**Hand-over after the customer visit: white humanoid robot on wheels with a tablet-like head**

The customer makes learning robots and sells them to kindergartens, libraries and families. They want one that drives up to a child, talks, gestures with two arms and shows lessons on its face. They plan 2,000 a year.

- **Size:** about 800 mm high, to face a seated child. With its arms down it must be no longer than 400 mm and pass a 500 mm gap between furniture. Mass up to 10 kg.
- **Driving:** at least 0.4 m/s on hard floors and short carpet. It must notice people and furniture, and must not drive off a stair edge.
- **Head:** turns at least 50° each way, looks up 30° and down 5°.
- **Arms:** swing from 30° behind plumb to 130° ahead. They carry nothing.
- **Power:** four hours at an average of 20 W, recharged overnight. The customer's 19 V, 65 W adapter has a 5.5 × 2.5 mm plug.
- **Software:** theirs runs on an Android computer with a 7-inch touch display, and uses a camera, microphones and speakers.
- **Rough use:** a child may pull a hand down with 50 N or lean on the screen with 30 N. Nothing may break, and the robot should stay upright. An adult lifts it with one hand; count 200 N for a snatch.
- **Safety:** no opening into the drives of the head and neck may admit a 5.6 mm finger probe. One control must stop all motion.
- **Place:** indoors, 10 to 30 °C.

Staff without training will clean it and change its battery, so neither job should need the robot taken apart. Processes and suppliers are open.

## Design

## What decides the design

A tall, light robot on a short base tips easily. I take 9.4 kg (92 N), with the centre of mass 80 mm behind the wheel axle and 244 mm up. These are estimates until one is weighed.

- Screen push: 30 N at 680 mm is 20 N m about the floor.
- Hand pull: 50 N, up to 130 mm outboard of the shoulder bearing, is 6.5 N m of bending.
- Lift: 200 N at the back of the chest.

## Layout

| Choice | Taken | Alternative, and why it loses |
|---|---|---|
| Support | Two driven wheels ahead, castor behind, roller under the tail | Driven wheels behind: a 120 mm wheel touches down 60 mm inside the tail, the 20 mm roller only 10 mm, so 50 mm of lever is lost |
| Structure | Steel frame, plastic shells | Load-bearing shells: they would have to stay on during service, and their seams would set the joints' alignment |
| Shoulder | Arm on its own bearings | Arm on the servo's spline: 6.5 N m on a 5.3 mm root is over 440 MPa, too much for brass |
| Nod | Pinion and toothed sector, 36:78 | Servo on the axis: 30 N at the screen's top edge is 2.1 N m, above its 1.5 N m |

## Frame

A 3 mm base plate carries the drives and battery. Two 2 mm channel uprights rise from it to the shoulder plates, which a neck deck joins. The screen push puts about 19 N m on the uprights' feet. At the 48 mm wide foot that is 12 MPa in each web; the foot's flange bends more, between the web and its two screws: 240 N on the front one, 10 mm from the bend, is about 150 MPa across half the foot. DC01 may yield there, so the foot must be stiffened.

For lifting, a hollow in the chest's back has four ribs that bear under the deck's rear edge. That edge lies 58 mm behind the nearest deck screws, so the deck bends with 11.6 N m. A flat 2 mm sheet would reach over 160 MPa beside the servo's window, and DC01 can yield at 140. Turned-up edges 12 mm high bring the peak to about 70.

## Torque at each axis

| Axis | Needed | Available |
|---|---|---|
| Each wheel | Rolling at 5% of weight plus 0.5 m/s²: 9.3 N, or 0.28 N m | 0.6 N m rated |
| Each wheel, edge stop | 9.4 kg × 2.5 m/s²: 0.7 N m | 2 N m peak |
| Shoulder | 0.13 kg at 120 mm: 0.15 N m | 0.65 N m rated |
| Head pan | 0.01 kg m² × 8 rad/s²: 0.08 N m | 0.6 N m rated |
| Head tilt | 0.75 kg at 50 mm: 0.37 N m | 0.85 N m rated |

The 608 wheel bearings sit at 137 and 151.5 mm from the middle, and the tread at 153.5. The motor shaft therefore sees almost only torque.

Each shoulder hub runs in a 6804 bearing and a plain bush 15 mm apart, so the hand pull puts about 430 N on the bush. A loose acetal bar passes only torque to the servo. The servos have slip clutches, so a forced arm gives way.

The head turns on a hollow spindle in two 6805 bearings. Cables pass up its middle and twist; ±60° needs no slip ring.

## Stair edges and obstacles

The front infrared sensors look down 70 mm ahead of the axle. From 0.5 m/s, braking at 2.5 m/s² takes 50 mm, leaving 20 mm for the electronics to react. Braking tips the robot forward with 5.7 N m, against 7.4 N m from its weight. Backwards it runs at half speed. Ultrasonic pairs look ahead from the waist, sideways from both pods and back from the lower rear shell; without the last, nothing would look behind. The tail ends 80 mm behind this pair's face, and from 0.25 m/s the robot stops in about 17 mm, as its lightened wheels brake at only 1.9 m/s² with a friction of 0.6, so the pair must see a thing from about 0.1 m on. It sits 243 mm up and looks over the tail, so it may miss low things close behind.

## Pieces and processes

At 2,000 a year injection moulds are justified and progressive dies are not.

| Family | Material | Process and what it asks |
|---|---|---|
| Shells, arms, covers | ABS | Injection moulding; 2.5 mm walls (2.7 for the lower front), drafted skins, lips at most seams |
| Bearing housings, hubs, wheels | PA6-GF30 | Injection moulding; bearing seats machined afterwards |
| Gears, drive dogs, skids | Acetal | Injection moulding, cored to even walls |
| Head carrier; lens | PC-ABS; PC | Injection moulding |
| Tyres | Natural rubber | Moulded onto the wheels |
| Frame | Steel DC01; S355 for castor and neck brackets | Laser cut, bent, zinc plated |
| Axles, shafts | Steel 11SMnPb30 | Turned |
| Pan spindle | Aluminium 6061-T6 | Turned |
| Heat sink | Aluminium 6063-T6 | Extruded, sawn, anodised |

Motors, servos, bearings, castor, battery, display, computer and sensors are bought.

## Power, cables and heat

The 14.4 V, 6.6 Ah pack holds 95 Wh. Charging at 1.5 A takes 4.4 hours plus the tapering end. A latching button on the back holds the switch that feeds all six drives; letting it out cuts their power.

One trunk climbs between the uprights and through the spindle. At the nod joint its cores lie side by side in a guide, then hang in a slack bow. Hand leads pass through the hollow shoulder hubs.

The computer's 6 W go into a sink with seven upright fins. Air enters by slots ahead of the neck and leaves through the ceiling of the head's pocket.

## Assembly and service

1. Fit the castor, roller and wheel drives to the base plate, then the uprights and boards.
2. Build each shoulder with its arm aside and screw it on. Add the neck deck with its pan drive.
3. Fit the neck bracket, tilt servo and front cover, then the drum, face and head back, and close the neck.
4. Fit the front shells and plug in their leads from the open back. Close the rear shells.
5. Fit the floor cover, then the battery and its hatch.

The battery comes out from below after two screws. The charger, power and motion boards face backwards, behind the lower rear shell.

## Check against the brief

| Target | Verdict |
|---|---|
| 800 mm high | Met: 801 upright |
| Within 400 mm long, 500 mm gap | Met: 363 long, about 422 over the lowered arms |
| 10 kg | 9.4 estimated; to be weighed |
| 0.4 m/s | Met on hard floors: 80 rpm × 377 mm = 0.50 m/s; carpet to be tested |
| Notice people and furniture | To be tested ahead, sideways and backwards, also with low things close to nose and tail; what the pairs miss needs lower sensors |
| Stair edge | 50 of 70 mm used forwards; backwards the castor, until it swings round, can stand 15 mm from its sensors' line, so reversing must start slower; to be tested on real floors, also backwards |
| Head travel | Met: 60° each way, 35° up, 10° down |
| Arm travel | Met: 45° back, 150° forward |
| Four hours at 20 W | Not shown: charged to 4.1 V a cell, the pack gives about 86 Wh, and 86 / 20 = 4.3 h, but 7% of ageing uses that up; an aged pack must be tested at 10 °C, or a larger one fitted |
| Overnight charge from the given adapter | Met by calculation: 1.5 A × 16.4 V = 25 W of 65 W, for 4.4 h plus the tapering end |
| Android, 7-inch display, camera, sound | Met with bought modules |
| 50 N on a hand, strength | Hub met: 6.5 N m on its hollow 17 mm hexagon is about 19 MPa, of about 100 for damp PA6-GF30; the arm's two hub screws and the shoulder plate to be tested |
| 50 N on a hand, upright | To be tested: with the arm hanging, 5.5 N m against 5.9 at the worst castor position; with the arm 12° back the robot tips about 7°, onto a heel skid |
| 30 N on the screen, strength | Uprights' webs met at 12 of 140 MPa; their feet's flanges must be stiffened, then they and the head shells tested |
| 30 N on the screen, upright | **Missed** if the robot can't roll away |
| 200 N lift | Deck met at about 70 of 140 MPa; the shoulder plates' flanges under it and the grip's ribs to be tested |
| Finger probe | Met: the drum's slots are 4.9 and 3.4 mm wide; the teeth's groove is 6.2 mm wide but has a floor, 4.5 mm under the neck's edge |
| One stop control | Cuts all six drives; how far the robot rolls on is to be tested |
| 10 to 30 °C | Charger set for 0 to 45 °C; cooling to be tested |
| Cleaning and battery without dismantling | Met: shells wiped from outside, battery hatch below |

The screen push is the main weakness. The robot leans about 8° before the roller touches. The weight then has 0.14 m of lever, and 92 × 0.14 / 0.68 holds only 19 N. Stretching the tail to the full 400 mm would reach about 26 N, and enough ballast would break the mass limit. The base must be laid out anew within 400 mm and 10 kg, with a shorter nose, a longer tail and ballast low in front: at 10 kg a push at the screen's top edge, 740 mm up, needs 30 × 0.74 / 98 = 0.23 m of lever after the lean. That brings the weight nearer the axle, so top speed must drop to 0.4 m/s and braking to 1.6 m/s², which still stops within 50 mm; a layout must show that all this fits, and the hand pull must be reckoned again on it.

Besides the uprights' feet, two more remain. The sector's teeth lie open in their groove, so hair can reach them; they must be covered at every nod angle. A cover on the neck alone can't do that: with the head fully up, teeth come out under the chin, where the drum's back wall swings when the head looks down. Drum and neck must be reshaped together there. And play in the shoulder's drive bar lets a hand move about 2 mm each way, which the customer must judge on a sample; closer slots would cut it.

The new base, the stiffened feet and the cover for the teeth aren't in the model that follows yet, and must be built and tested before its release.

design.py (build123d, millimetres) builds the pieces and their assembly, and ends with product, the parts list, where each made piece names the folder of its shop programs. Its other words: bodies: what moves as one, the first standing still; joins: how the copies of a body hold; joints: a tree, each at 0 in the pose drawn; couples: gears, screws, belts and cables; rolls: how it runs on the floor; cables: drawn only; order: each copy with the way it comes from, and how far; show: about six seconds of the product at work; along: threaded on before the wire is fixed; yearly: how many are made in a year; spec: the ratings, loads, sizes and flows of such a product; drives: what moves each axis; tools: tool points with their payload. Part 1 of 5:

FILE: design.py
import math
from bisect import bisect
from functools import cache
from itertools import accumulate, groupby

from build123d import *


# The robot faces +x. Front and rear shells are drawn with +x pointing away from their seam, and the rear ones are turned round.
WALL, NOSE_WALL = 2.5, 2.7  # moulded shells, and the largest of them
SEAM = 0.25  # half the shadow gap between two shells
DRAFT = 2  # usual lean of a shell's skin at its seam; a pod has three quarters of it
# A lip closes each seam and stands in a rebate of the other half: depth under the skin at its root, at its tip and inside, and height
LIP, LIP_HIGH, LIP_PLAY = (1.25, 1.4, 2.4), 2.5, 0.15

# Lower body. Rows of a skin: height, half width, depth from the seam, fullness (2 is an ellipse).
FLOOR = 26  # lower edge of the shells; it rises by 1 degree from the seam
SKIRT_REAR = [(15, 129, 115, 4.6), (60, 126, 114, 4.6), (117, 120, 109, 4.4), (154, 114, 103, 4.1), (185, 108, 99, 3.8), (228, 100, 92, 3.6),
              (277, 90, 86, 3.3), (310, 83, 79, 3), (328, 78, 73, 3), (340, 77, 70, 3.1), (362, 76, 65, 3.2)]
SKIRT_FACE, SKIRT_CROWN = [(0, 114), (60, 113), (117, 107), (154, 101), (185, 96), (228, 88), (277, 80), (310, 75.5), (350, 73)], 420  # height and depth of the arched facet on the skirt's back
SKIRT_BEVEL = [(318, 89, 83, 2.8), (341, 79, 69.5, 2.8), (364, 69, 55, 2.8)]  # along its top edge
SKIRT_FRONT = [(15, 140, 143, 5), (60, 138, 136, 5), (117, 128, 121, 4.4), (154, 115, 109, 3.8), (185, 108, 102, 3.5), (228, 100, 93, 3.1),
               (277, 90, 81, 2.8), (310, 83, 71, 2.6), (328, 78, 66, 2.5), (340, 76, 63, 2.5)]
WAIST_Z, WAIST_RISE, WAIST_FALL = 327, 18, 11  # the skirt's top edge: height at the seam, degrees up to the back and down to the front
LOWER_GATE, GATE_POST = {"front": 255, "rear": 215}, 3  # heights on the seam, each as far from the top as from the other pod; a post behind the lip takes the sprue
LOWER_LIPS = {"front": [(30, 68), (112, 134), (168, LOWER_GATE["rear"] - 8), (LOWER_GATE["front"] - 14, WAIST_Z - 3)],  # heights; they take turns, so neither half can be pushed past the other
              "rear": [(69, 111), (LOWER_GATE["rear"] - 7, LOWER_GATE["front"] - 15)]}
# Rows of a pod's nose and heel: distance from the middle, top, depth from the seam, height at which it is deepest, fullness. The heel rolls under into the flank.
POD = [(88, 188, 201, 68, 2.45), (105, 186, 200, 68, 2.45), (125, 183, 197, 68, 2.5), (150, 179, 191, 70, 2.6), (170, 174, 184, 74, 2.7), (183, 170, 179, 77, 2.8), (198, 163, 171, 79, 2.85)]
POD_HEEL = [(88, 188, 106, 45, 2.55), (105, 186, 103, 47, 2.55), (125, 183, 96, 55, 2.5), (150, 179, 83, 69, 2.4), (170, 174, 65, 83, 2.25), (183, 170, 46, 92, 2.05), (190, 166, 33, 102, 2), (196, 160, 18, 114, 2)]
POD_INNER, POD_OUTER, POD_CROWN_Z, POD_CROWN_R, POD_TAPER, POD_COVE = 100, 193, 100, 290, 3.2, 8
TAIL_Z, TAIL = 20, [(80, 111), (100, 107), (120, 97), (138, 80), (152, 57), (159, 35), (162, 12)]  # the dome: height of its axis; depth and radius
BAND_REAR = [(318, 74, 62, 2.9), (338, 74, 62, 2.8), (352, 74, 58, 2.8), (372, 70, 54.5, 2.9), (394, 66, 53, 2.9)]
BAND_FRONT = [(304, 74, 65, 2.3), (352, 74, 65, 2.3), (372, 70, 63, 2.4), (394, 66, 60, 2.6)]

# Chest
CHEST_REAR = [(348, 70, 68, 1.95), (358, 81, 77, 1.9), (367, 90, 85, 1.85), (382, 96, 97, 1.8), (407, 103, 112, 1.8), (440, 111, 115, 2.05),
              (470, 116, 108, 2.45), (495, 119, 105, 2.6), (520, 121, 100, 2.7), (545, 123, 94, 2.7), (562, 124, 90, 2.7)]
CHEST_BLADES = [(352, 64, 112, 3.6), (372, 75, 114, 3.6), (396, 84, 116, 3.6), (430, 90, 121, 3.55), (460, 94, 124, 3.2), (480, 97, 123, 2.9), (497, 100, 120, 2.6),
                (520, 106, 113, 2.45), (545, 110, 104, 2.45), (566, 111, 96, 2.45)]  # they stand out behind the flanks, and meet the back's facet in a long crease
CHEST_FRONT = [(348, 70, 58, 2.3), (358, 81, 67, 2.25), (367, 90, 73, 2.15), (382, 96, 80, 2.05), (407, 103, 87, 2), (440, 111, 94, 1.95),
               (470, 114, 101, 1.9), (495, 116, 107, 1.85), (520, 118, 112, 1.85), (545, 120, 116, 1.85), (562, 121, 118, 1.85)]
YOKE_REAR = [(470, 200, 146, 2), (490, 180, 126, 2), (505, 158, 111, 2), (518, 135, 98, 2), (531, 111, 84, 2), (541, 91, 69, 2), (553, 58, 42, 2), (558, 38, 27, 2)]
YOKE_FRONT = [(450, 191, 110, 1.8), (470, 172, 101, 1.8), (488, 154, 94, 1.8), (508, 134, 87, 1.8), (520, 123, 83, 1.8), (531, 111, 79, 1.8), (541, 91, 74, 1.8), (553, 58, 66, 1.8), (558, 38, 60, 1.8)]
BACK_FACE = [(344, 42, 36), (366, 62, 45), (380, 74, 52), (396, 86, 58), (414, 97, 64), (430, 105, 70), (450, 112, 81), (470, 119, 94), (495, 126, 110), (520, 133, 126)]  # the bowed facet under the grip
BACK_HALF = 80  # its rows: height, depth in the middle, and depth so far to the side
NECK_WAY, SHOULDER_WAY = 70, 40.5  # the chest's openings
CHEST_LOW, CHEST_TOP, CHEST_RISE = 357, 553, {"rear": 9, "front": 7}
BIB = [(36, 556), (62, 543), (88, 524)]  # the sloping facet ahead of the collar
FLANK_Y, FLANK_Z, FLANK_CROWN, FLANK_LEAN = 110, 531, 140, 5  # top corner, crown and slope of the flank round the shoulder
GRIP_Z, GRIP_HALF, GRIP_UP, GRIP_DOWN, GRIP_X = 473, 60, 19, 30, 80
GRIP_RIBS, GRIP_RIB_X = (16, 34), 68  # over the grip; they lift the frame by the neck deck

# Shoulders: the axes droop outward with the chest's flanks
SHOULDER_Y, SHOULDER_Z, DROOP = 125, 475, 7
BOSS_TIP, BOSS_ROOT, BOSS_LONG = 35, 47.5, 37
ARM_POSE = {"right": 25, "left": 40}  # degrees forward of plumb
# Rows of an arm: distance from the axis, rear edge, front edge, then inner face, seam and outer face along the axis
ARM = [(-27, -27, 27, -20, 6, 14), (0, -27, 27, -20, 13, 31), (20, -30, 22, -9, 25, 47), (34, -33, 16, 9, 35, 57), (52, -36, 11, 27, 47, 68),
       (85, -37, 6, 43, 67, 85), (122, -37, 16, 54, 80, 98), (152, -35, 29, 57, 85, 105), (175, -34, 34, 55, 84, 106), (210, -31, 35, 56, 78, 105)]
ARM_ROOT, ARM_TIP = 27, 36  # radii of its round ends

# Neck and head. The head is drawn about its tilt axis, with +x out of the screen.
COLLAR_R, COLLAR_TOP = 43, 567
NECK_LOW, NECK_TOP, NECK_FOOT_R, NECK_FOOT_TOP = 568, 663, 34, 587
NECK_REAR = [(576, 29.5, 30, 2.2), (590, 29, 29, 2.4), (613, 28.5, 28, 3), (640, 28, 27, 3.4), (670, 28, 26, 3.5)]
NECK_FRONT = [(576, 29.5, 32, 2), (585, 29.2, 29, 2.1), (592, 29, 21, 2.4), (600, 28.7, 15, 3), (611, 28.5, 13, 4), (621, 28.3, 16.5, 4), (633, 28.1, 21.5, 4), (670, 28, 21.5, 4)]  # it swells over the tilt pinion
TILT_X, TILT_Z, HEAD_POSE = 46, 670, 16
HEAD_SEAM, FACE = 15.5, 27.5
# Rows of the head: distance from the seam, half width, bottom, top, fullness below and above
HEAD_BACK = [(-14, 121.5, -81.8, 107.2, 4.4, 3.75), (0, 121, -81.5, 106.5, 4.4, 3.7), (10, 120, -81, 104.5, 4.3, 3.4), (20, 118, -80, 100, 4.1, 3), (30, 114, -77, 88, 3.9, 2.9),
             (40, 107, -70, 70, 3.6, 2.8), (50, 95, -60, 46, 3.2, 2.7), (58, 77, -46, 23, 2.8, 2.5), (63, 55, -34, 5, 2.4, 2.3), (66, 26, -23, -8, 2.1, 2.1)]
HEAD_FRONT = [(-1, 121, -81.5, 106.5, 4.4, 3.7), (4, 120.5, -81, 105.5, 4.4, 3.7), (8, 118.5, -79, 101.5, 4.4, 3.7), (10.5, 115.5, -76, 96, 4.4, 3.7), (12, 111, -71.5, 89.5, 4.4, 3.7)]
CREST_Z, CREST_R, CREST_BACK, CREST_DOME = 93, 38, 10, 15
CRADLE_TOP, CRADLE_Z, CRADLE_R, CRADLE_INNER, CRADLE_BACK, CRADLE_LIP, CRADLE_CORNER = 110, 98, 35.5, 26.5, 36, 3.5, 18
POCKET_HALF, POCKET_TOP, POCKET_FLOOR, DRUM_R = 35, 64, -2.8, 40.5
CRADLE_EDGE, CRADLE_BLEND, POCKET_BLEND = 1.5, 3, 2  # radii

# Details of the skin. A well is (y, z, diameter at its mouth).
SKIRT_WELL, POD_WELL, BAND_WELL = (48, 306, 13.5), (117, 60, 11), (45, 381, 8)
CHEST_WELLS = [(74, 541, 9.5), (116, 510, 8), (109, 445, 8), (83, 374, 9)]
NECK_WELL, NECK_TOP_WELL = (26.5, 574.5, 8), (0, 652, 9)
HEAD_WELLS, CAP_WELL, CAP_Z = [(79.5, 87, 8), (80, -70, 8)], (0, 122, 7.5), 110.5
PALM_WELL, ROOT_WELL = (0, 172), (-3, 21)  # across and down the arm
ARM_WELL_DRAFT = (5, 1.8)  # of these two
ARM_GROOVE_R, ARM_GROOVE_ARC, ARM_GROOVE = 23, 120, (0.7, 0.5)  # the seam line over the top of each arm's root; its width and depth
PLUG_HIGH, PLUG_EDGE, PLUG_GRIP, PLUG_DIMPLE = 3.4, 0.4, 0.1, (2.6, 0.3)  # the flush plug over the crest's screw
BUTTON_Z, BUTTON_TILT, LAMP_Z, SOCKET_Z = 191, 10, 164, 149
SONAR_Z, SONAR_HALF, SONAR_LONG, SONAR_FLOOR, SONAR_X, SONAR_PITCH, SONAR_D = 151, 12, 52, 180, 23, 22, 14
VISOR_Z, VISOR_HALF, VISOR_HIGH, VISOR_PROUD, VISOR_EYE = 336, 64, 35, 8, 42
SONAR_HIGH, EYE_BACK = 11.5, 43  # a transducer's height, and where those of the waist end
REAR_SONAR_Z = 243  # the pair that looks back over the tail
LENS_Z, LENS_D, LENS_TILT, LENS_SEAT, LENS_EAR = 502, 32, 19, 76, 21
PINHOLE, PINHOLE_D = (23, 521), 1.5  # in each flank of the chest
GRILLE_Z, GRILLE_HALF, GRILLE_HIGH, GRILLE_PITCH, GRILLE_D = 431, 66, 23, 5, 2.4
SPEAKER_Y, SPEAKER_SEAT, SPEAKER_EAR = 20, 72, 28
GLASS, PANEL, SCREEN_Z = (184, 122), (165, 100), 10  # 7 inch touch display
CAMERA_Z, CAMERA_EAR, MICROPHONE, HEAD_PAD, HAND_PAD, TOUCH_PAD = 96, 14, (59, 81), (44, 80), (-3, 155), (11, 15, 1.2)

# Screws and their bosses
TAPPING = {2.9: (5.5, 2.4, 2.3, 6), 3.5: (6.6, 2.9, 2.7, 7)}  # head, its height, pilot, boss
SPIGOT, WELL_FLOOR, WELL_D = 1.75, 2, 6.4  # a boss reaches so far past the seam into the tube that faces it
CLINCH, CLEARANCE = 4.2, 3.4  # holes for an M3 clinch nut, and for an M3 screw

# Chassis
PLATE_Z, PLATE_T, PLATE_HALF, FRAME_T = 34, 3, 137, 2
PLATE_TOP = PLATE_Z + PLATE_T
LUG_X, NOSE_X, NOSE_SCREW, SKIRT_SCREW = -80, 165, (125, 100), (44, 296)
PLATE_WING, LEDGE_Y, LEDGE_ENDS = 178, 174, {"front": 40, "rear": 24}  # each pod rests on the plate by a ledge, so far from the seam
COVER_Z, HATCH = 29, (113, 80)
COVER = [(136, 66, 200), (129, 105), (189, 108.2, 3), (181.5, 148, 80), (169.5, 171, 6), (0, 180.5), (-28, 179, 30), (-58, 164.5, 60), (-79, 146, 50), (-93, 123, 60), (-98.5, 102),
         (-118, 92, 50), (-141.5, 67.5, 60), (-157, 26, 90)]
COVER_SCREWS, HATCH_SCREWS = [(-60, 118), (25, 118), (104, 70)], [(-29.5, 0), (67.5, 0)]
SKIDS, SKID_Z = [(169, 122), (-57, 143)], 12
CLIFF, CLIFF_EYE, CLIFF_EAR = {"front": (173, 155), "heel": (-25, 160), "tail": (-131, 55)}, (7, 10.5), 10.5  # ahead of and behind each tread, and behind the castor's swing
CASTOR_X, CASTOR_H, CASTOR_SWING, CASTOR_T, CASTOR_SCREWS = -100, 49, 43, 2, [(-110, 60), (-88, 60)]
ROLLER_X, ROLLER_D, ROLLER_LIFT, ROLLER_PLAY = -152, 20, 5, 0.5  # the tail roller hangs clear of a carpet, and catches a backward tip
ROLLER_Z, ROLLER_BORE, ROLLER_EAR = ROLLER_LIFT + ROLLER_D / 2, 8.2, (18, 7.5)  # an ear of the base plate: its length at the bend, and its radius round the shaft
PACK, PACK_X, PACK_SOCKET, TRAY, STRAP_WIDE = (76, 70, 58), 19, (-24, -12, 6), (81.6, 75.6, 20), 24
PACK_PLAY, PACK_PAD, PACK_PAD_Z = 1, (30, 7, 1.6), PLATE_Z + 12  # a side; four foam pads take it up
STRAP_SCREW = (PACK_X, 47.5)
STRAP_TOP = PLATE_Z + PACK[2] + 2.8 + FRAME_T
UPRIGHT_X, UPRIGHT_Y, UPRIGHT_EDGE, UPRIGHT_TOP, UPRIGHT_SCREWS = 34, 56, 38, 428, [(-16, 68), (16, 68)]
BRACE_SCREWS, WINDOW, WINDOW_Z = [(45, 112), (45, 272)], (50, 26), (135, 225, 315)
BRACE_Z = (BRACE_SCREWS[0][1] + BRACE_SCREWS[1][1]) / 2
GROMMET, DECK_GROMMET, HAND_LEAD, PAN_LEAD = (12, 8, 16, 2), (16, 12, 21, 2), (20, 38), (-46, -34)  # hole, bore, flange and its thickness; their places. Each passes its lead's plug.
LINER, BUSH = (12, 14, 9, 20, 1), (25, 28, 16.5, 35, 1.5)  # plain bushes: bore, outside, length, flange and its thickness
CLIP_EYE, CLIP_Z, CHEST_STAY = 2.6, 372, (20, 36, 386)
BOARD, BOARD_HOLES, CHARGER, CHARGER_HOLES = (100, 80), (90, 70), (100, 40), (90, 30)
BOARD_Z, BOARD_GAP = {"charger": 76, "power": 140, "motion": 236}, 8
SHOULDER_SCREWS, DECK_Z, DECK_SCREW, DECK_FRONT, CHEST_SCREW = [(45, 407), (45, 421)], 510, (22, 55), 52, (38, 523)
DECK_BACK, DECK_HALF, DECK_EDGE, FLANGE_PLAY = -80, 66, 12, 0.2  # the deck's turned-up edges carry the grip's load to its screws

AXLE_X, WHEEL_D, RIM_D, WHEEL_Y, WHEEL_WIDE = 103, 120, 98, 141, 25
MOTOR_Y, MOTOR_OFFSET, MOTOR_CIRCLE, MOTOR_FOOT_SCREWS = 109, 7, 31, [(77, 128), (129, 128)]
HOUSING_Y, HOUSING_LONG, HOUSING_HOLES, AXLE_Y, SET_SCREW_Y, SPACER_LONG = MOTOR_Y + PLATE_T, 43, (48, 20), 115.6, 124, 7.4
MOTOR_PILOT = (12.02, 3.2)  # bore and depth for the motor's boss of 12
CIRCLIP_GROOVE, CIRCLIP_LAND = (23, 1.1), 2  # DIN 472, for a bore of 22
GRIP = 0.08  # a bearing's seat in plastic is so much under size
BEARINGS = {"608": (8, 22, 7, 12.5), "688": (8, 16, 5, 10.6), "6804": (20, 32, 7, 23.8), "6805": (25, 37, 7, 28.8)}  # bore, outside, width, inner ring

# Servos: standard size, 25-tooth spline, with a slip clutch in the gear train and the encoder on the output
SERVO_CASE, SERVO_MIDDLE, SERVO_HOLES, SERVO_EAR, SERVO_UP, SERVO_HORN, SERVO_TOP = (40.4, 20), -10.1, (49.5, 10), 2.5, 10, 11.8, 15.4
SERVO_WINDOW, SERVO_EAR_HOLE = (SERVO_CASE[1] + 0.3, SERVO_CASE[0] + 0.3), 4.4
SERVO_LEAD, SERVO_NOTCH = (SERVO_MIDDLE - SERVO_CASE[0] / 2, 2.4), 3.2  # the lead leaves this end of the case and is so thick; width and depth of its notch in the window
SERVO_POST, SERVO_SPIGOT = (6, 15), (SERVO_EAR_HOLE - 0.1, SERVO_EAR - 0.2)  # diameter and length; the spigots centre the tilt servo by its ears

# Shoulder, measured outward along its axis
SHOULDER_PLATE, SHOULDER_POSTS, SHOULDER_FLANGE, SHOULDER_BEARING = -62, (45, 26), -28, -9
CUP_RIM, CUP_BORE, CUP_R = -44, 13.9, 17.2
DOG, DOG_PLAY = (34, 9, 6), 0.15  # the bar on the servo's spline, and its play a side in the slots of the hub's cup
HUB_END, HUB_FLATS, HUB_SCREW, ARM_FLOOR = 11, 17, (3.4, -1), 1.6
HUB_WINDOW, HUB_WINDOW_Y, HUB_LEAD = (6.8, 3.9), 3.55, 4.2  # it passes the hand's JST ZH plug of 6 x 3.4
ARM_BACK, ARM_FORWARD, OVERRUN = -45, 150, 5  # the stops lie OVERRUN past the controller's limits
ARM_MIDDLE = (ARM_BACK + ARM_FORWARD) / 2

# Neck: spur gears of module 1, two 6805 bearings for the pan and two 688 for the tilt
PAN_TEETH, PINION_TEETH, SECTOR_TEETH, GEAR_WIDE, BACKLASH = 46, 36, 78, 6, 0.16
PAN_RANGE, PAN_TOP, PAN_POST, PAN_LUG = 60, 555, 27, 20  # the stop lug spans so many degrees each way
PAN_GEAR_Z = DECK_Z - SERVO_HORN - GEAR_WIDE
SPINDLE_LOW, SPINDLE_TOP, SPINDLE_BORE, SPINDLE_SCREW_R, FOOT_SCREW = PAN_GEAR_Z + 2.8, 565, LINER[1], 9.75, (8, 11.5)
NECK_T, NECK_WEB, NECK_HALF, TILT_SERVO_Y, PINION_ANGLE = 2, -18, 19.5, 2.5, 211
CHEEK_TOP, CHEEK_FRONT, NECK_STAY_Z = NECK_TOP - 3.6, 8, 598
CHEEK_END, NECK_FRONT_WAY = [(9, -56), (7.5, 25), (6.5, 106)], 23.5  # radii and angles round the tilt shaft; the neck's front cover slides on over it at this slope
SECTOR_Y, SECTOR_SPAN, DRUM_HALF, TILT_BEARING_Y, TILT_SHAFT_HALF = (-14.3, -9.3), (-30, 31), 28.5, 27, 34.5
DRUM_SKIRT, DRUM_LUG = POCKET_HALF - 0.6, (44, 56)  # the barrel's skin runs on over the bearings, and fills the pocket
# The cheeks' slots: middle, and width at the mouth, under 5 so that no child's finger enters. Their ends are square to the skin, and the lower one is the nod's stop.
DRUM_SLOTS, DRUM_SLOT_SPAN = [(19.4, 4.9), (-18.6, 3.4)], (107, 239.5)
DRUM_GROOVE_R, DRUM_GROOVE_PLAY, DRUM_GROOVE_SPAN = 37, 0.6, (110, 237)  # the sector's teeth lie in this groove, under the drum's skin
# The trunk's cores pass the left slot side by side, in a guide on the cheek. Its x runs along them to the tilt shaft, its y down and its z outward
CORES, CORE_D, JACKET_END = 8, 0.85, 9  # the jacket ends so far past the neck's clip
GUIDE_SLOPE, GUIDE_T, GUIDE_WALL, GUIDE_EDGES, GUIDE_WAY = 20, 1.8, 0.85, (2.6, 13.7), (5.7, 12.7)
GUIDE_COVER, GUIDE_FLOOR, GUIDE_SCREW, GUIDE_EAR = (-52, -25), (-21, 3), (-51, 17), 3.4  # the cores lie under a cover as far as the drum sweeps, and then on a floor, over the cheek's edge
GUIDE_EXIT, GUIDE_TURN = -7, 55  # the outer rail ends here, and the cores turn down by this angle
TILT_DOWN, TILT_UP, TILT_STOP = 10, 35, (29.5, 8)  # degrees from upright; radius and diameter of the stop pin
CARRIER_X, CARRIER_T, CARRIER_SCREWS = 15, 2, [(99, 56), (99, -44)]
MAIN_BOARD, MAIN_HOLES, MAIN_AT = (56, 85), (49, 78), (9, 70, 6)

# Cooling of the head. Air enters behind the neck, rises through the computer's heat sink, and leaves by the pocket's ceiling
SPREADER, SPREADER_AT, SINK_SCREWS = (38, 40, 6), 6, [(13.5, 14), (-13.5, -14)]  # the module's lid, its place along the board, and its two tapped holes
SINK_SPAN, SINK_BASE, FINS, FIN_PITCH, FIN_HIGH, FIN_T = (-56, 24), 3, 7, 9, 18, (2.2, 1.4)  # along the fins, from the lid's middle; a fin's root and tip
INLET, INLET_Z, INLET_ROWS, INLET_PITCH = (22, 3.2), -65, 5, 5
OUTLET, OUTLETS, OUTLET_PITCH = (16, 4), 8, 7


def tan(degrees):
    return math.tan(math.radians(degrees))


def polar(radius, degrees):
    return radius * math.cos(math.radians(degrees)), radius * math.sin(math.radians(degrees))


def row_at(rows, x):
    """The row at x, on curves that pass through the given rows and never overshoot them."""
    steps = [b[0] - a[0] for a, b in zip(rows, rows[1:])]
    rates = [[(v - u) / h for u, v in zip(a, b)] for a, b, h in zip(rows, rows[1:], steps)]
    slopes = [rates[0], *([2 * p * q / (p + q) if p * q > 0 else 0 for p, q in zip(a, b)] for a, b in zip(rates, rates[1:])), rates[-1]]
    k = min(max(bisect([r[0] for r in rows], x) - 1, 0), len(steps) - 1)
    t, h = (x - rows[k][0]) / steps[k], steps[k]
    return [(1 + 2 * t) * (1 - t) ** 2 * a + t * (1 - t) ** 2 * h * p + t * t * (3 - 2 * t) * b + t * t * (t - 1) * h * q for a, b, p, q in zip(rows[k], rows[k + 1], slopes[k], slopes[k + 1])]


def even(rows, count):
    """Rows at even steps along the skin."""
    fine = [row_at(rows, rows[0][0] + (rows[-1][0] - rows[0][0]) * k / 200) for k in range(201)]
    run = [0, *accumulate(math.hypot(b[0] - a[0], max(abs(v - u) for u, v in zip(a[1:4], b[1:4]))) for a, b in zip(fine, fine[1:]))]
    return [row_at(rows, row_at([(s, r[0]) for s, r in zip(run, fine)], run[-1] * k / (count - 1))[1]) for k in range(count)]


def quarter(half, high, full, lean=0.0, steps=8):
    """Points at even steps on a quarter outline from (half, 0) to (0, high). Its flank leans in by lean."""
    turns = [(1 - math.cos(k * math.pi / 120)) * math.pi / 4 for k in range(121)]
    rise = [math.sin(t) ** (2 / full) for t in turns]
    fine = [((half - min(lean * abs(high), half / 2) * r * (1 - r ** 4 / 5)) * max(math.cos(t), 0) ** (2 / full), high * r) for t, r in zip(turns, rise)]
    run = [0, *accumulate(math.dist(a, b) for a, b in zip(fine, fine[1:]))]
    spots = [(bisect(run, s := run[-1] * k / steps) - 1, s) for k in range(1, steps)]
    return [fine[0], *(tuple(a + (b - a) * (s - run[i]) / (run[i + 1] - run[i]) for a, b in zip(fine[i], fine[i + 1])) for i, s in spots), (0, high)]


def skin(net, wall, level, ring=False):
    """A smooth solid through rows of points, less a wall. The rows are arches closed by a line, or rings; level is the axis that they are stacked along."""
    count, wires = len(net[0]), []
    middle = sum(net[len(net) // 2], Vector()) / count
    slope = lambda line, k: line[1] * 4 - line[0] * 3 - line[2] if k == 0 else line[-1] * 3 - line[-2] * 4 + line[-3] if k == len(line) - 1 else line[k + 1] - line[k - 1]
    normal = lambda i, j: slope([row[j] for row in net], i).cross(net[i][(j + 1) % count] - net[i][j - 1] if ring else slope(net[i], j)).normalized()
    inward = wall * math.copysign(1, normal(len(net) // 2, count // 2).dot(middle - net[len(net) // 2][count // 2]))
    for i, row in enumerate(net):
        points = [p + normal(i, j) * inward for j, p in enumerate(row)]
        mean = sum(p.dot(level) for p in points) / count
        if i in (0, len(net) - 1):
            points = [p + level * (mean - p.dot(level)) for p in points]
        if ring:
            ends, half = [(points[k + 1] - points[k - 1]) / 2 for k in (0, count // 2)], list(range(count // 2 + 1))
            wires.append(Wire([Edge.make_spline(points[:count // 2 + 1], ends, parameters=half, scale=False),
                               Edge.make_spline(points[count // 2:] + points[:1], ends[::-1], parameters=half, scale=False)]))
        else:
            wires.append(Wire([Edge.make_spline(points, parameters=list(range(count))), Edge.make_line(points[-1], points[0])]))
    return Solid.make_loft(wires)


def block(x0, x1, y0, y1, z0, z1):
    return Solid.make_box(x1 - x0, y1 - y0, z1 - z0, Plane((x0, y0, z0)))


def half_body(rows, wall=0.0, count=14, lean=DRAFT):
    """The part of an upright body that lies ahead of the seam."""
    net = []
    for z, half, deep, full in even(rows, count):
        arch = quarter(half, deep + 1.5, full, tan(lean))
        net.append([Vector(x - 1.5, y, z) for y, x in arch] + [Vector(x - 1.5, -y, z) for y, x in arch[-2::-1]])
    return skin(net, wall, Vector(0, 0, 1)) & block(SEAM, 400, -400, 400, -100, 900)


def pillow(rows, wall=0.0, count=12):
    """A body that rises along x from the seam through ever smaller outlines."""
    net = []
    for x, half, low, high, below, above in even(rows, count):
        upper, lower = (quarter(half, way * (high - low) / 2, full) for way, full in ((1, above), (-1, below)))
        arch = lower[:0:-1] + upper
        net.append([Vector(x, y, z + (low + high) / 2) for y, z in arch + [(-y, z) for y, z in arch[-2:0:-1]]])
    return skin(net, wall, Vector(1, 0, 0), ring=True) & block(SEAM, 400, -400, 400, -400, 400)


def prism(points, half=260):
    """A side outline (x, z), drawn across the robot."""
    return Solid.extrude(Face(Wire.make_polygon([(x, -half, z) for x, z in points])), (0, 2 * half, 0))


def ramp(z, degrees, way, wall=0.0):
    """All that lies above (way 1) or below (-1) a plane that rises from height z at the seam; wall moves the plane into what is left."""
    z -= way * wall * math.hypot(1, tan(degrees))
    return prism([(-20, z - 20 * tan(degrees)), (260, z + 260 * tan(degrees)), (260, z + way * 300), (-20, z + way * 300)])


def cone(start, way, long, d0, d1=None):
    """A pin or hole of diameter d0 at start and d1 at its end."""
    plane = Plane(Vector(start), z_dir=Vector(way))
    return Solid.make_cylinder(d0 / 2, long, plane) if d1 in (None, d0) else Solid.make_cone(d0 / 2, d1 / 2, long, plane)


def both(solid):
    """A feature and its twin on the other side."""
    return [solid, solid.mirror(Plane.XZ)]


def pairs(spots):
    """Each spot (a, b), and its twin at (a, -b)."""
    return [(a, way * b) for a, b in spots for way in (1, -1)]


def grid(size):
    """The corners of a rectangle about the origin."""
    return pairs([(size[0] / 2, size[1] / 2), (-size[0] / 2, size[1] / 2)])


def outline(*corners):
    """A face through corners (a, b), or (a, b, radius) where they are round."""
    face = Face(Wire.make_polygon([(*c[:2], 0) for c in corners]))
    for a, b, radius in (c for c in corners if len(c) > 2):
        face = face.fillet_2d(radius, [face.vertices().sort_by_distance((a, b, 0))[0]])
    return face


def mirrored(*corners):
    """The outline that has these corners on one side of its first axis, and the same on the other."""
    return outline(*corners, *[(c[0], -c[1], *c[2:]) for c in corners[::-1]])


def turned(*corners, arc=360):
    """A body of revolution about z, from the corners (radius, z) of its section."""
    return Solid.revolve(Plane.XZ * outline(*corners), arc, Axis.Z)


def bend(corner, a, b, long, t):
    """The bend between two flats of sheet that leave their outer corner in the directions a and b; its inside radius is t."""
    corner, a, b = Vector(corner), Vector(a), Vector(b)
    half, middle, along = math.radians(a.get_angle(b)) / 2, (a + b).normalized(), a.cross(b).normalized()
    centre = corner + middle * (2 * t / math.sin(half)) - along * (long / 2)
    rays = [(a * math.cos(half) - middle).normalized(), -middle, (b * math.cos(half) - middle).normalized()]
    inner, outer = ([centre + ray * r for ray in rays] for r in (t, 2 * t))
    edges = [Edge.make_three_point_arc(*inner), Edge.make_line(inner[2], outer[2]), Edge.make_three_point_arc(*outer[::-1]), Edge.make_line(outer[0], inner[0])]
    return Solid.extrude(Face(Wire(edges)), along * long)


def gear_outline(teeth, first=0.0):
    """Involute teeth of module 1 and 20 degrees; one points in the direction first."""
    pitch, base = teeth / 2, teeth / 2 * math.cos(math.radians(20))
    involute = lambda r: math.sqrt(max(r * r / base / base - 1, 0)) - math.acos(min(base / r, 1))
    half = lambda r: math.degrees((math.pi / 2 - BACKLASH) / teeth + involute(pitch) - involute(r))
    radii, edges = (pitch - 1.25, pitch - 0.2, pitch + 1), []
    for k in range(teeth):
        middle = first + 360 * k / teeth
        rise, fall = ([polar(r, middle + way * half(r)) for r in radii[::-way]] for way in (-1, 1))
        edges += [Edge.make_three_point_arc(*rise), Edge.make_line(rise[2], fall[0]), Edge.make_three_point_arc(*fall),
                  Edge.make_line(fall[2], polar(radii[0], middle + 360 / teeth - half(radii[0])))]
    return Face(Wire(edges))


def hexagon(flats, z0, z1, turn=0.0, draft=0.5):
    """A drafted hexagon that is so wide across its flats at z0."""
    rings = [(z, (flats / 2 - (z - z0) * tan(draft)) / math.cos(math.pi / 6)) for z in (z0, z1)]
    return Solid.make_loft([Wire.make_polygon([(*polar(r, turn + 60 * k), z) for k in range(6)]) for z, r in rings], ruled=True)


def spline_outline():
    """A servo's 25-tooth spline of 5.9."""
    return outline(*[polar(2.65 if k % 2 else 2.95, 7.2 * k) for k in range(50)])


def spline_socket():
    """Its seat in a moulding, with a lead-in."""
    return [Solid.extrude(spline_outline(), Z * (SERVO_TOP - SERVO_HORN)), cone((0, 0, 0), Z, 0.7, 6.5, 5.1)]


def depth(solid, y, z):
    """How far a skin lies from its seam."""
    return (solid & Edge.make_line((0, y, z), (300, y, z))).vertices().sort_by(Axis.X)[-1].X


def meeting(body, first, second, ahead):
    """The edges of a body along which two skins meet, ahead of this x."""
    return [e for e in body.edges() if (e @ 0.5).X > ahead and all(s.shell().distance_to(e @ t) < 0.01 for s in (first, second) for t in (0.25, 0.5, 0.75))]


def post(start, way, long, d, draft=0.6):
    """A drafted boss or pin that is d across at start."""
    return cone(start, way, long, d, d + 2 * long * tan(draft))


def at(point, way=(0, 0, 1)):
    """The place of a screw whose head bears at point and looks this way."""
    return Plane(Vector(point), z_dir=Vector(way)).location


def plan(z):
    return Plane.XY.offset(z)


def side(y):
    """A sketch plane for (x, z) that extrudes toward -y."""
    return Plane((0, y, 0), x_dir=X, z_dir=-Y)


def across(x):
    """A sketch plane for (y, z) that extrudes toward +x."""
    return Plane((x, 0, 0), x_dir=Y, z_dir=X)


X, Y, Z = Vector(1, 0, 0), Vector(0, 1, 0), Vector(0, 0, 1)
SHOULDER_AXIS = Vector(0, *polar(1, -DROOP))
SHOULDER = Plane((0, SHOULDER_Y, SHOULDER_Z), x_dir=X, z_dir=SHOULDER_AXIS)  # the left one: z outward, y down
HEAD = Location((TILT_X, 0, TILT_Z), (0, -HEAD_POSE, 0))
TURNED = Rot(0, 0, 180)
UP, DOWN = (Align.CENTER, Align.CENTER, Align.MIN), (Align.CENTER, Align.CENTER, Align.MAX)
PINION = Vector(TILT_X, 0, TILT_Z) + Plane.XZ.from_local_coords(polar((PINION_TEETH + SECTOR_TEETH) / 2, PINION_ANGLE))
SERVO_SCREWS = [(x + SERVO_MIDDLE, y) for x, y in grid(SERVO_HOLES)]
SHOULDER_SERVO = Pos(0, 0, SHOULDER_PLATE) * Rot(0, 0, -90)
PAN_SERVO = Plane((-PAN_TEETH, 0, DECK_Z), x_dir=-Y, z_dir=-Z).location
TILT_SERVO = Plane(PINION + Y * TILT_SERVO_Y, x_dir=Z, z_dir=-Y).location
GUIDE = Plane((TILT_X, NECK_HALF, TILT_Z), x_dir=Plane.XZ.from_local_coords(polar(1, GUIDE_SLOPE)), z_dir=Y).location
ROLLER_HALF = TILT_BEARING_Y + BEARINGS["688"][2] - PLATE_T  # between the ears, which a second tilt shaft and its clips span
PAN_POSTS = [polar(PAN_POST, 45 + 90 * k) for k in range(4)]
SPINDLE_SCREWS = [polar(SPINDLE_SCREW_R, 45 + 90 * k) for k in range(4)]
FOOT_SCREWS = grid((2 * FOOT_SCREW[0], 2 * FOOT_SCREW[1]))
CLIFF_SENSORS, HUB_SCREWS = pairs(CLIFF.values()), [(way * HUB_SCREW[0], HUB_SCREW[1]) for way in (1, -1)]
MOTOR_SCREWS = [(x, y - MOTOR_OFFSET) for x, y in (polar(MOTOR_CIRCLE / 2, a) for a in (30, 150, 210, 330))]
DRIVE = Plane((AXLE_X, 0, WHEEL_D / 2), x_dir=X, z_dir=Y).location  # the left one: z outward, y down


# ---- The skins: each gives the outer body, or with a wall the room inside it ----

def crowned(rows, crown, wall, count):
    """All that lies behind a crowned facet of the back; its rows are height and depth."""
    levels = [row_at(rows, rows[0][0] + (rows[-1][0] - rows[0][0]) * k / (count - 1)) for k in range(count)]
    arcs = [(z, x - wall, x - wall - 130 ** 2 / 2 / crown) for z, x in levels]
    return Solid.make_loft([Wire([Edge.make_bezier((edge, -130, z), (2 * x - edge, 0, z), (edge, 130, z)),
                                  *Wire.make_polygon([(edge, 130, z), (200, 130, z), (200, -130, z), (edge, -130, z)], close=False).edges()]) for z, x, edge in arcs])


def back_face(wall=0.0, count=12, half=1.5 * BACK_HALF):
    """All that lies behind the chest's bowed facet."""
    sections = []
    for z, middle, edge in (row_at(BACK_FACE, BACK_FACE[0][0] + (BACK_FACE[-1][0] - BACK_FACE[0][0]) * k / (count - 1)) for k in range(count)):
        slope = 2 * (middle - edge) / BACK_HALF
        middle, edge = middle - wall * 1.15, edge - wall * math.hypot(1.15, slope)
        end = middle - (middle - edge) * (half / BACK_HALF) ** 2
        sections.append(Wire([Edge.make_bezier((end, -half, z), (2 * middle - end, 0, z), (end, half, z)),
                              *Wire.make_polygon([(end, half, z), (200, half, z), (200, -half, z), (end, -half, z)], close=False).edges()]))
    return Solid.make_loft(sections)


def pod_flank(wall=0.0):
    """All that lies inside the crowned outer face of the left pod."""
    way = Vector(*polar(1, -POD_TAPER), 0)
    return Solid.make_cylinder(POD_CROWN_R - wall, 400, Plane(Vector(0, POD_OUTER - POD_CROWN_R, POD_CROWN_Z) - way * 100, x_dir=-Z, z_dir=way))


def cove(body, radius, count=7):
    """The blend between the left pod's top and the skirt. It runs from the seam along their corner, and fades into it."""
    corner = body.edges().sort_by(lambda e: e.distance_to((15, POD[1][0] + 2, POD[1][1] - 2)))[0]
    flanks, start = [f for f in body.faces() if any(corner.is_same(e) for e in f.edges())], (corner @ 0).X > (corner @ 1).X
    sections = []
    for k in range(count):
        share = 0.02 + 0.78 * k / (count - 1)
        point = corner @ abs(start - share)
        normals, r = [f.normal_at(point) for f in flanks], radius * (1 - 0.8 * share ** 2)
        out = (normals[0] + normals[1]).normalized()
        centre = point + out * (r / out.dot(normals[0]))
        a, b = (f.closest_points(centre)[0] - n * 0.2 for f, n in zip(flanks, normals))
        middle = centre - out * (r + 0.1)
        root = middle + (middle - (a + b) / 2).normalized() * ((middle - point).length + 2)
        section = Wire([Edge.make_three_point_arc(a, middle, b), Edge.make_line(b, root), Edge.make_line(root, a)])
        sections.append(section.translate(point - middle - out * 0.5) if k == count - 1 else section)
    before = sections[0].translate((corner % abs(start - 0.02)) * (6 if start else -6))
    return Solid.make_loft([before, *sections]) & block(SEAM, 200, 0, 200, 0, 300)


@cache
def lower_skin(end, wall=0.0):
    front = end == "front"
    net = []
    for y, top, deep, widest, full in even(POD, 9) if front else even(POD_HEEL, 14):
        arch = quarter(top - widest, deep + 1.5, full, tan(DRAFT * 0.75))
        net.append([Vector(x - 1.5, y, widest + z) for z, x in arch] + [Vector(x - 1.5, y, widest - z) for z, x in arch[-2::-1]])
    with BuildPart() as pod:
        add(skin(net, wall, Y))
        add(pod_flank(wall), mode=Mode.INTERSECT)
        with BuildSketch():
            Polygon((SEAM, POD_INNER + wall - 6), (260, POD_INNER + wall - 6 + 260 * tan(3)), (260, 260), (SEAM, 260), align=None)
        extrude(amount=260, mode=Mode.INTERSECT)
    with BuildPart() as body:
        add(half_body(SKIRT_FRONT if front else SKIRT_REAR, wall, 16))
        if not front:
            add([crowned(SKIRT_FACE, SKIRT_CROWN, wall * 1.02, 11), block(-5, 200, -200, 200, SKIRT_BEVEL[0][0] + 5, 400) - half_body(SKIRT_BEVEL, wall, 5)], mode=Mode.SUBTRACT)
        add(both(pod.solid()))
        add(both(cove(body.solid(), POD_COVE + wall)))
        if not front:
            add(pillow([(x, r, TAIL_Z - r, TAIL_Z + r, 2.1, 2.1) for x, r in TAIL], wall, 9))
    return body.solid()


@cache
def band_skin(end, wall=0.0):
    return half_body(BAND_FRONT if end == "front" else BAND_REAR, wall, 10)


@cache
def chest_skin(end, wall=0.0):
    front, flank = end == "front", Plane((0, FLANK_Y, FLANK_Z), x_dir=X, z_dir=(0, *polar(1, -FLANK_LEAN)))
    with BuildPart() as boss:
        with BuildSketch(Plane.XZ):
            Polygon((0, -BOSS_LONG), (BOSS_ROOT - wall * 1.08, -BOSS_LONG), (BOSS_TIP - wall * 0.7, -wall - 1), (SHOULDER_WAY / 2 + 1.5, -wall + 0.6), (0, -wall + 0.6), align=None)
        revolve(axis=Axis.Z)
    with BuildPart() as beyond:
        with Locations((0, 0, 450)):
            Box(300, 300, 260, align=(Align.CENTER, Align.MIN, Align.CENTER))
        add(flank * cone((-FLANK_CROWN * tan(DRAFT), -100, -FLANK_CROWN / math.hypot(1, tan(DRAFT))), Y, 400, 2 * (FLANK_CROWN - wall)), mode=Mode.SUBTRACT)
    with BuildPart() as body:
        add(half_body(CHEST_FRONT if front else CHEST_REAR, wall, 16))
        add(both(beyond.solid()), mode=Mode.SUBTRACT)
        if not front:
            add(half_body(CHEST_BLADES, wall, 14))
        yoke = YOKE_FRONT if front else YOKE_REAR
        add(block(-5, 200, -200, 200, yoke[0][0] + 6, 600) - half_body(yoke, wall, 12, 3), mode=Mode.SUBTRACT)
        add(ramp(CHEST_TOP, -1, 1, wall), mode=Mode.SUBTRACT)
        if not wall:
            add(ramp(CHEST_LOW, CHEST_RISE[end], -1), mode=Mode.SUBTRACT)
        if front:
            with BuildSketch(Plane.XZ):
                with BuildLine():
                    arc = ThreePointArc(*[(x - wall * 0.5, z - wall * 0.87) for x, z in BIB])
                    Polyline(arc @ 1, (120, 530), (120, 570), (36, 570), arc @ 0)
                make_face()
            extrude(amount=120, both=True, mode=Mode.SUBTRACT)
        else:
            add(back_face(wall), mode=Mode.SUBTRACT)
            add(grip(wall), mode=Mode.SUBTRACT)
        add(both((SHOULDER * boss.solid()) & block(SEAM, 100, 0, 200, 400, 550)))
    return body.solid()


def grip(wall=0.0):
    """The hollow in the back that the robot is lifted by."""
    outlines = []
    for x, size in ((GRIP_X - wall, 0.62), (GRIP_X + 4, 0.78), (GRIP_X + 12, 0.92), (GRIP_X + 24, 1), (GRIP_X + 50, 1.08)):
        grow = wall * (1.5 if size < 0.9 else 1.1)
        upper = quarter(GRIP_HALF * size + grow, GRIP_UP * (0.5 + size / 2) + grow, 2.3, steps=5)
        lower = quarter(GRIP_HALF * size + grow, -GRIP_DOWN * size - grow, 1.8, steps=5)
        arch = lower[:0:-1] + upper
        outlines.append(Wire([Edge.make_spline([(x, y, GRIP_Z + z) for y, z in arch + [(-y, z) for y, z in arch[-2:0:-1]]], periodic=True, parameters=list(range(21)))]))
    return Solid.make_loft(outlines)


@cache
def neck_skin(end, wall=0.0):
    with BuildPart() as foot:
        with BuildSketch(Plane.XZ):
            with BuildLine():
                arc = ThreePointArc((NECK_FOOT_R - wall, NECK_LOW + 5), (NECK_FOOT_R - 1.3 - wall, NECK_FOOT_TOP - 6 - wall / 3), (NECK_FOOT_R - 9 - wall / 2, NECK_FOOT_TOP + 1 - wall * 0.9))
                Polyline(arc @ 1, (0, NECK_FOOT_TOP + 4 - wall), (0, NECK_LOW - 4), (NECK_FOOT_R - wall, NECK_LOW - 4), arc @ 0)
            make_face()
        revolve(axis=Axis.Z)
        add(block(SEAM, 60, -60, 60, 500, 700), mode=Mode.INTERSECT)
    with BuildPart() as body:
        add(half_body(NECK_FRONT if end == "front" else NECK_REAR, wall, 12))
        with BuildSketch(Plane.XZ) as top:
            Polygon((-5, 560), (34 - wall, 560), (34 - wall, 640), (26.5 - wall, NECK_TOP - 1 - wall), (-5, NECK_TOP + 0.3 - wall), align=None)
            fillet(top.vertices().sort_by(Axis.Y)[-2], 12 - wall)
        extrude(amount=50, both=True, mode=Mode.INTERSECT)
        add(foot.part)
    return body.solid()


def u_shape(x, half, low, top):
    """An outline across x: round below the centre at height low, straight up to top."""
    return Wire([Edge.make_three_point_arc((x, -half, low), (x, 0, low - half), (x, half, low)),
                 *Wire.make_polygon([(x, half, low), (x, half, top), (x, -half, top), (x, -half, low)], close=False).edges()])


def cradle_outline(x, wall):
    """The outside of the cradle behind the crest: straight sides with round lower corners."""
    less = wall + x * tan(DRAFT)
    half, low = CRADLE_R - less, CRADLE_Z - CRADLE_R + less
    return (across(x) * outline((half, CRADLE_TOP - less), (half, low, CRADLE_CORNER - less), (-half, low, CRADLE_CORNER - less), (-half, CRADLE_TOP - less))).outer_wire()


def cradle(wall):
    with BuildPart() as part:
        add(Solid.make_loft([cradle_outline(x, wall) for x in (-3, CRADLE_BACK - wall)], ruled=True))
        if not wall:
            fillet(part.faces().sort_by(Axis.X)[-1].edges(), CRADLE_EDGE)
        add(block(SEAM, 60, -60, 60, 0, 200), mode=Mode.INTERSECT)
    return part.solid()


def crest(wall):
    """The front of the crest: a dome that sweeps from the seam over to the camera in one curve."""
    with BuildPart() as dome:
        with BuildSketch(Plane((SEAM, 0, CREST_Z), x_dir=-Z, z_dir=-Y)):
            with BuildLine():
                sweep_line = Bezier((CREST_R - wall, 0), (CREST_R - wall - 0.5, (CREST_DOME - wall) * 0.45), ((CREST_R - wall) * 0.5, CREST_DOME - SEAM - wall), (0, CREST_DOME - SEAM - wall))
                Polyline(sweep_line @ 1, (0, 0), sweep_line @ 0)
            make_face()
        revolve(axis=Axis((0, 0, CREST_Z), X))
    return dome.solid()


@cache
def head_skin(end, wall=0.0):
    with BuildPart() as body:
        if end == "front":
            add(pillow(HEAD_FRONT, wall, 5))
            add(crest(wall))
        else:
            back, hump = pillow(HEAD_BACK, wall, 26), cradle(wall)
            add([back, hump])
            if not wall:
                fillet(meeting(body, back, hump, 1), CRADLE_BLEND)
            add(cone((SEAM, 0, CREST_Z), X, CREST_BACK - SEAM - wall, 2 * (CREST_R - wall), 2 * (CREST_R - wall - 0.5)))
            if not wall:  # the cradle's lip
                add(cone((CRADLE_BACK - 1, 0, CRADLE_Z + 4), X, CRADLE_LIP + 1, 2 * CRADLE_INNER + 4.4, 2 * CRADLE_INNER + 3.8) - ramp(CRADLE_Z + 2, -3, 1))
            add(Solid.make_loft([u_shape(x, CRADLE_INNER + wall + (x - CRADLE_BACK) * tan(DRAFT), CRADLE_Z + 4, 150) for x in (CREST_BACK - wall - 0.3, CRADLE_BACK + 10)]), mode=Mode.SUBTRACT)
    return body.solid()


def arm_stations():
    """Distances from the shoulder axis, closer together on the round ends, each with the share of its row that is left there."""
    first, last = ARM[0][0] + ARM_ROOT, ARM[-1][0] - ARM_TIP
    ends = [polar(1, a) for a in (10, 24, 40, 56, 73, 90)]
    return ([(first - ARM_ROOT * c, s) for c, s in ends] + [(first + (last - first) * k / 15, 1) for k in range(1, 15)] + [(last + ARM_TIP * c, s) for c, s in ends[::-1]])

def arm_beyond(way, gap=SEAM):
    """All that lies on the other side of the arm's curved seam. way 1: seen from the outer half, -1 from the inner."""
    line = [Vector(-80, s, row_at(ARM, s)[4] + way * gap) for s in (ARM[0][0] - 3 + (ARM[-1][0] - ARM[0][0] + 6) * k / 24 for k in range(25))]
    corners = [line[-1], line[-1] + Y * 60, Vector(-80, line[-1].Y + 60, -way * 200), Vector(-80, line[0].Y - 60, -way * 200), line[0] - Y * 60, line[0]]
    return Solid.extrude(Face(Wire([Edge.make_spline(line), *Wire.make_polygon(corners, close=False).edges()])), (160, 0, 0))


@cache
def arm_skin(way, wall=0.0):
    """One half of the left arm, a little past its seam: x forward, y down the arm, z out along the shoulder axis."""
    net = []
    for s, share in arm_stations():
        _, rear, front, inner, seam, outer = row_at(ARM, s)
        high = (outer - seam) * share if way > 0 else (inner - seam) * (share if s > 0 else share ** 0.3)
        arch = quarter((front - rear) / 2 * share, high + way * 1.5, 2.1 if way > 0 else 2.4, tan(3), 5)
        net.append([Vector((front + rear) / 2 + x, s, seam - way * 1.5 + z) for x, z in arch + [(-x, z) for x, z in arch[-2::-1]]])
    return skin(net, wall, Y)


# ---- The shells. A form is the outside, the room that is taken out of it, and the spigots that stand past the seam. ----

def shell(outside, room, spigots=(), beyond=None):
    with BuildPart() as part:
        add(outside)
        add(room, mode=Mode.SUBTRACT)
        if beyond:
            add(beyond, mode=Mode.SUBTRACT)
        if spigots:
            add(list(spigots))
    return part.part


def twins(spots):
    """Each spot (y, z, ...), and its twin on the other side."""
    return [(way * y, *rest) for y, *rest in spots for way in ((1, -1) if y else (1,))]


def well(body, y, z, mouth, floor, wall=0.0, start=None):
    """A screw's well from its floor out through the skin, or with a wall the tube round it."""
    deep = depth(body, y, z) - floor
    rate = min((mouth - WELL_D) / deep, 0.16)
    start = floor - WELL_FLOOR * bool(wall) if start is None else start
    return cone((start, y, z), X, floor + deep + 22 - start, mouth - rate * (floor + deep - start) + 2 * wall, mouth + rate * 22 + 2 * wall)


def boss(body, y, z, start, size=2.9):
    """A screw boss from start out to the wall."""
    return post((start, y, z), X, depth(body, y, z) - start + 14, TAPPING[size][3])


def pilot(body, y, z, start, size=2.9, wall=WALL):
    """The cored hole of a boss, down to the level of the wall."""
    d = TAPPING[size][2]
    long = min(depth(body, y, z) - wall - start, 10 * d)
    return cone((start - 0.5, y, z), X, long + 0.5, d + 0.1, d + 0.1 - 2 * long * tan(0.6))


def spigot(y, z):
    """The end of a boss that stands past the seam."""
    return cone((-SPIGOT, y, z), X, SPIGOT + SEAM, TAPPING[2.9][3]) - cone((-5, y, z), X, 10, TAPPING[2.9][2] + 0.1)


def socket(y, z):
    """The seat of a spigot in the end of a tube, and the screw's way through its floor."""
    return [cone((0, y, z), X, SPIGOT, TAPPING[2.9][3] + 0.3), cone((0, y, z), X, SPIGOT + WELL_FLOOR + 1, 3.3)]


def rib(x, z, y0, y1):
    """A level rib from x out to the wall."""
    return prism([(x, z - 0.6), (x + 60, z - 1.2), (x + 60, z + 1.2), (x, z + 0.6)], (y1 - y0) / 2).translate((0, (y0 + y1) / 2, 0))


def web(y, *corners):
    """An upright rib with this side outline (x, z), which thickens toward the wall."""
    x, grow = min(c[0] for c in corners), 0.65 + 90 * tan(0.55)
    return prism(corners) & Solid.extrude(outline((x, y - 0.65), (x + 90, y - grow), (x + 90, y + grow), (x, y + 0.65)), Z * 800)


def ledge(end):
    """A level rib along the left pod's flank, which rests on the base plate."""
    lean = lambda x: (x - LEDGE_ENDS[end]) * tan(0.55)
    sections = [across(x) * outline((LEDGE_Y - lean(x), PLATE_TOP - lean(x)), (200, PLATE_TOP - lean(x)), (200, PLATE_TOP + 2.1 + lean(x)), (LEDGE_Y - lean(x), PLATE_TOP + 2.1 + lean(x))) for x in (2, 190)]
    return Solid.make_loft([section.outer_wire() for section in sections])


def strip(spots, near, far):
    """The outline of a strip that runs from near to far inside a line of (point, inward)."""
    a, b = ([point + inward * by for point, inward in spots] for by in (near, far))
    return Wire([Edge.make_spline(a), Edge.make_line(a[-1], b[-1]), Edge.make_spline(b[::-1]), Edge.make_line(b[0], a[0])])


def seam_runs(body, heights, clear, trim):
    """The stretches of a skin's seam that lie between these heights and outside the circles (y, z, radius), as lines of (point, inward)."""
    face, runs = body.faces().filter_by(Plane.YZ).sort_by(Axis.X)[0], []
    free = lambda p: any(low < p.Z < high for low, high in heights) and all(math.hypot(abs(p.Y) - y, p.Z - z) > r for y, z, r in clear)
    for edge in face.outer_wire().edges():
        long = edge.length
        way = 1 if face.is_inside(edge @ 0.5 + (edge % 0.5).cross(X) * 0.5) else -1
        for kept, steps in groupby(range(2, int(long) - 1), lambda s: free(edge @ (s / long))):
            steps = list(steps)
            if kept and len(steps) > 7:
                start, run, count = steps[0] + trim, steps[-1] - steps[0] - 2 * trim, len(steps) // 6 + 2
                runs.append([(edge @ t, (edge % t).cross(X) * way) for t in ((start + run * k / count) / long for k in range(count + 1))])
    return runs


def lips(body, heights, clear=(), lip=LIP):
    """The lips that stand past one half's seam."""
    root, tip, inside = lip
    return [Solid.make_loft([strip(run, root, inside).translate(X * 0.2), strip(run, tip, inside - 0.05).translate(X * -LIP_HIGH)]) for run in seam_runs(body, heights, clear, 0.4)]


def rebates(body, heights, clear=(), lip=LIP):
    """Their room in the other half, which is turned round."""
    root, tip = (v - LIP_PLAY for v in lip[:2])
    runs = [[[Vector(v.X, -v.Y, v.Z) for v in spot] for spot in run] for run in seam_runs(body, heights, clear, 0)]
    return [Solid.make_loft([strip(run, root, 3.4).translate(-X * SEAM), strip(run, tip, 3.8).translate(X * (LIP_HIGH - SEAM))]) for run in runs]


def sonar_outline(y, grow, start):
    """The D-shaped recess in the left pod at y, from x = start."""
    r, x = SONAR_HALF + grow, SONAR_LONG - SONAR_HALF
    root = r + (x - start) * tan(0.75)
    return Wire([Edge.make_three_point_arc((x, y, SONAR_Z - r), (x + r, y, SONAR_Z), (x, y, SONAR_Z + r)),
                 *Wire.make_polygon([(x, y, SONAR_Z + r), (start, y, SONAR_Z + root), (start, y, SONAR_Z - root), (x, y, SONAR_Z - r)], close=False).edges()])


def gate_spot(end):
    """The tip of a lower shell's gate post."""
    z = LOWER_GATE[end]
    return Vector(SEAM - LIP_HIGH, row_at(SKIRT_FRONT if end == "front" else SKIRT_REAR, z)[1] - LIP[2] - GATE_POST / 2 + 0.6, z)


def lower_front_form():
    body = lower_skin("front")
    screws = [(y, z, NOSE_X) for y, z in twins([NOSE_SCREW])] + [(y, z, UPRIGHT_X) for y, z in twins([SKIRT_SCREW])]
    with BuildPart() as outside:
        add(body)
        add([ramp(FLOOR, 1, -1), ramp(WAIST_Z, -WAIST_FALL, 1)], mode=Mode.SUBTRACT)
    with BuildPart() as room:
        add(lower_skin("front", NOSE_WALL))
        add([boss(body, y, z, x, 3.5) for y, z, x in screws], mode=Mode.SUBTRACT)
        add([rib(depth(body, 0, z) - 12, z, -92, 92) for z in (110, 170, 230)] + [rib(x, z, y, y + 90) for x, z in ((178, 72), (168, 125)) for y in (100, -190)], mode=Mode.SUBTRACT)
        add(both(web(NOSE_SCREW[0], (NOSE_X + 1, 72), (NOSE_X + 1, NOSE_SCREW[1] + 8), (NOSE_X + 8, 125), (210, 125), (210, 72))), mode=Mode.SUBTRACT)  # it ties the nose's boss to both ribs
        add(both(web(SKIRT_SCREW[0], (UPRIGHT_X + 1, SKIRT_SCREW[1]), (UPRIGHT_X + 1, SKIRT_SCREW[1] - 8), (85, SKIRT_SCREW[1] - 48), (85, SKIRT_SCREW[1]))) + both(ledge("front")), mode=Mode.SUBTRACT)
        add(post(gate_spot("front"), X, 60, GATE_POST), mode=Mode.SUBTRACT)
        add([pilot(body, y, z, x, 3.5, NOSE_WALL) for y, z, x in screws] + rebates(lower_skin("rear"), LOWER_LIPS["rear"]))
        add(both(Solid.extrude(Face(sonar_outline(SONAR_FLOOR - 3, 1.6, -2)), Y * 20)))
    return outside.part, room.part, [*lips(body, LOWER_LIPS["front"]), post(gate_spot("front"), X, LIP_HIGH, GATE_POST)]


def make_lower_front():
    return shell(*lower_front_form())


@cache
def rear_seats():
    """The places of the power button, the charge lamp, the charge socket and the sonar in the rear shell."""
    way = Plane.XZ.from_local_coords(polar(1, BUTTON_TILT))
    x = lambda z: round(depth(lower_skin("rear"), 0, z), 1)
    return [Plane(point, x_dir=Y, z_dir=z) for point, z in (((x(BUTTON_Z) - 2, 0, BUTTON_Z), way), ((x(LAMP_Z) - 5, 0, LAMP_Z), X), ((x(SOCKET_Z) - 2, 0, SOCKET_Z), X),
                                                                 ((x(REAR_SONAR_Z) - SONAR_HIGH - 2, 0, REAR_SONAR_Z), X))]


def lower_rear_form():
    body, (button, lamp, jack, sonar) = lower_skin("rear"), rear_seats()
    sonar_screws = [(0, REAR_SONAR_Z + way * 10, sonar.origin.X) for way in (1, -1)]
    wells = [(*w, UPRIGHT_X + WELL_FLOOR) for w in twins([SKIRT_WELL])] + [(*w, WELL_FLOOR - LUG_X) for w in twins([POD_WELL])]
    with BuildPart() as outside:
        add(body)
        add([ramp(FLOOR, 1, -1), ramp(WAIST_Z + 28, -3, 1)], mode=Mode.SUBTRACT)
        add([well(body, *w) for w in wells], mode=Mode.SUBTRACT)
        add([button * cone((0, 0, 0), Z, 5, 25.2, 27.4), jack * post((0, 0, 0), Z, 8, 14.6, 2), lamp * turned((0, 0.5), (1.55, 0.5), (1.55, 3.3), (2.4, 4.2), (2.6, 7), (0, 7))], mode=Mode.SUBTRACT)
    with BuildPart() as room:
        add(lower_skin("rear", WALL))
        add([well(body, *w, 1.7) for w in wells], mode=Mode.SUBTRACT)
        add([rib(depth(body, 0, z) - 11, z, -92, 92) for z in (70, 225, 270)] + both(ledge("rear")) + [post(gate_spot("rear"), X, 70, GATE_POST)], mode=Mode.SUBTRACT)
        add([button * cone((0, 0, -WALL), Z, 8, 30, 37), jack * post((0, 0, -WALL), Z, 10, 18.5, 2), lamp * post((0, 0, 1), Z, 6, 6.5, 2)], mode=Mode.SUBTRACT)
        add([boss(body, *s) for s in sonar_screws] + both(sonar * post((SONAR_PITCH / 2, 0, SONAR_HIGH - 4), Z, 15, SONAR_D + 3.6)), mode=Mode.SUBTRACT)  # a rim round each transducer
        add([pilot(body, *s) for s in sonar_screws] + both(sonar * cone((SONAR_PITCH / 2, 0, SONAR_HIGH - 5), Z, 20, SONAR_D + 0.45, SONAR_D + 0.05)))
        add([cone((floor - WELL_FLOOR - 1, y, z), X, WELL_FLOOR + 2, 3.6) for y, z, _, floor in wells])
        add([cone(button.origin - button.z_dir * (WALL / 2) - X * 5, X, 10, 22.7), jack * cone((0, 0, -5), Z, 7, 12.3)])
        add([ramp(WAIST_Z, WAIST_RISE, 1), *rebates(lower_skin("front"), LOWER_LIPS["front"])])
    return outside.part, room.part, [*lips(body, LOWER_LIPS["rear"]), post(gate_spot("rear"), X, LIP_HIGH, GATE_POST)]


def make_lower_rear():
    return shell(*lower_rear_form())
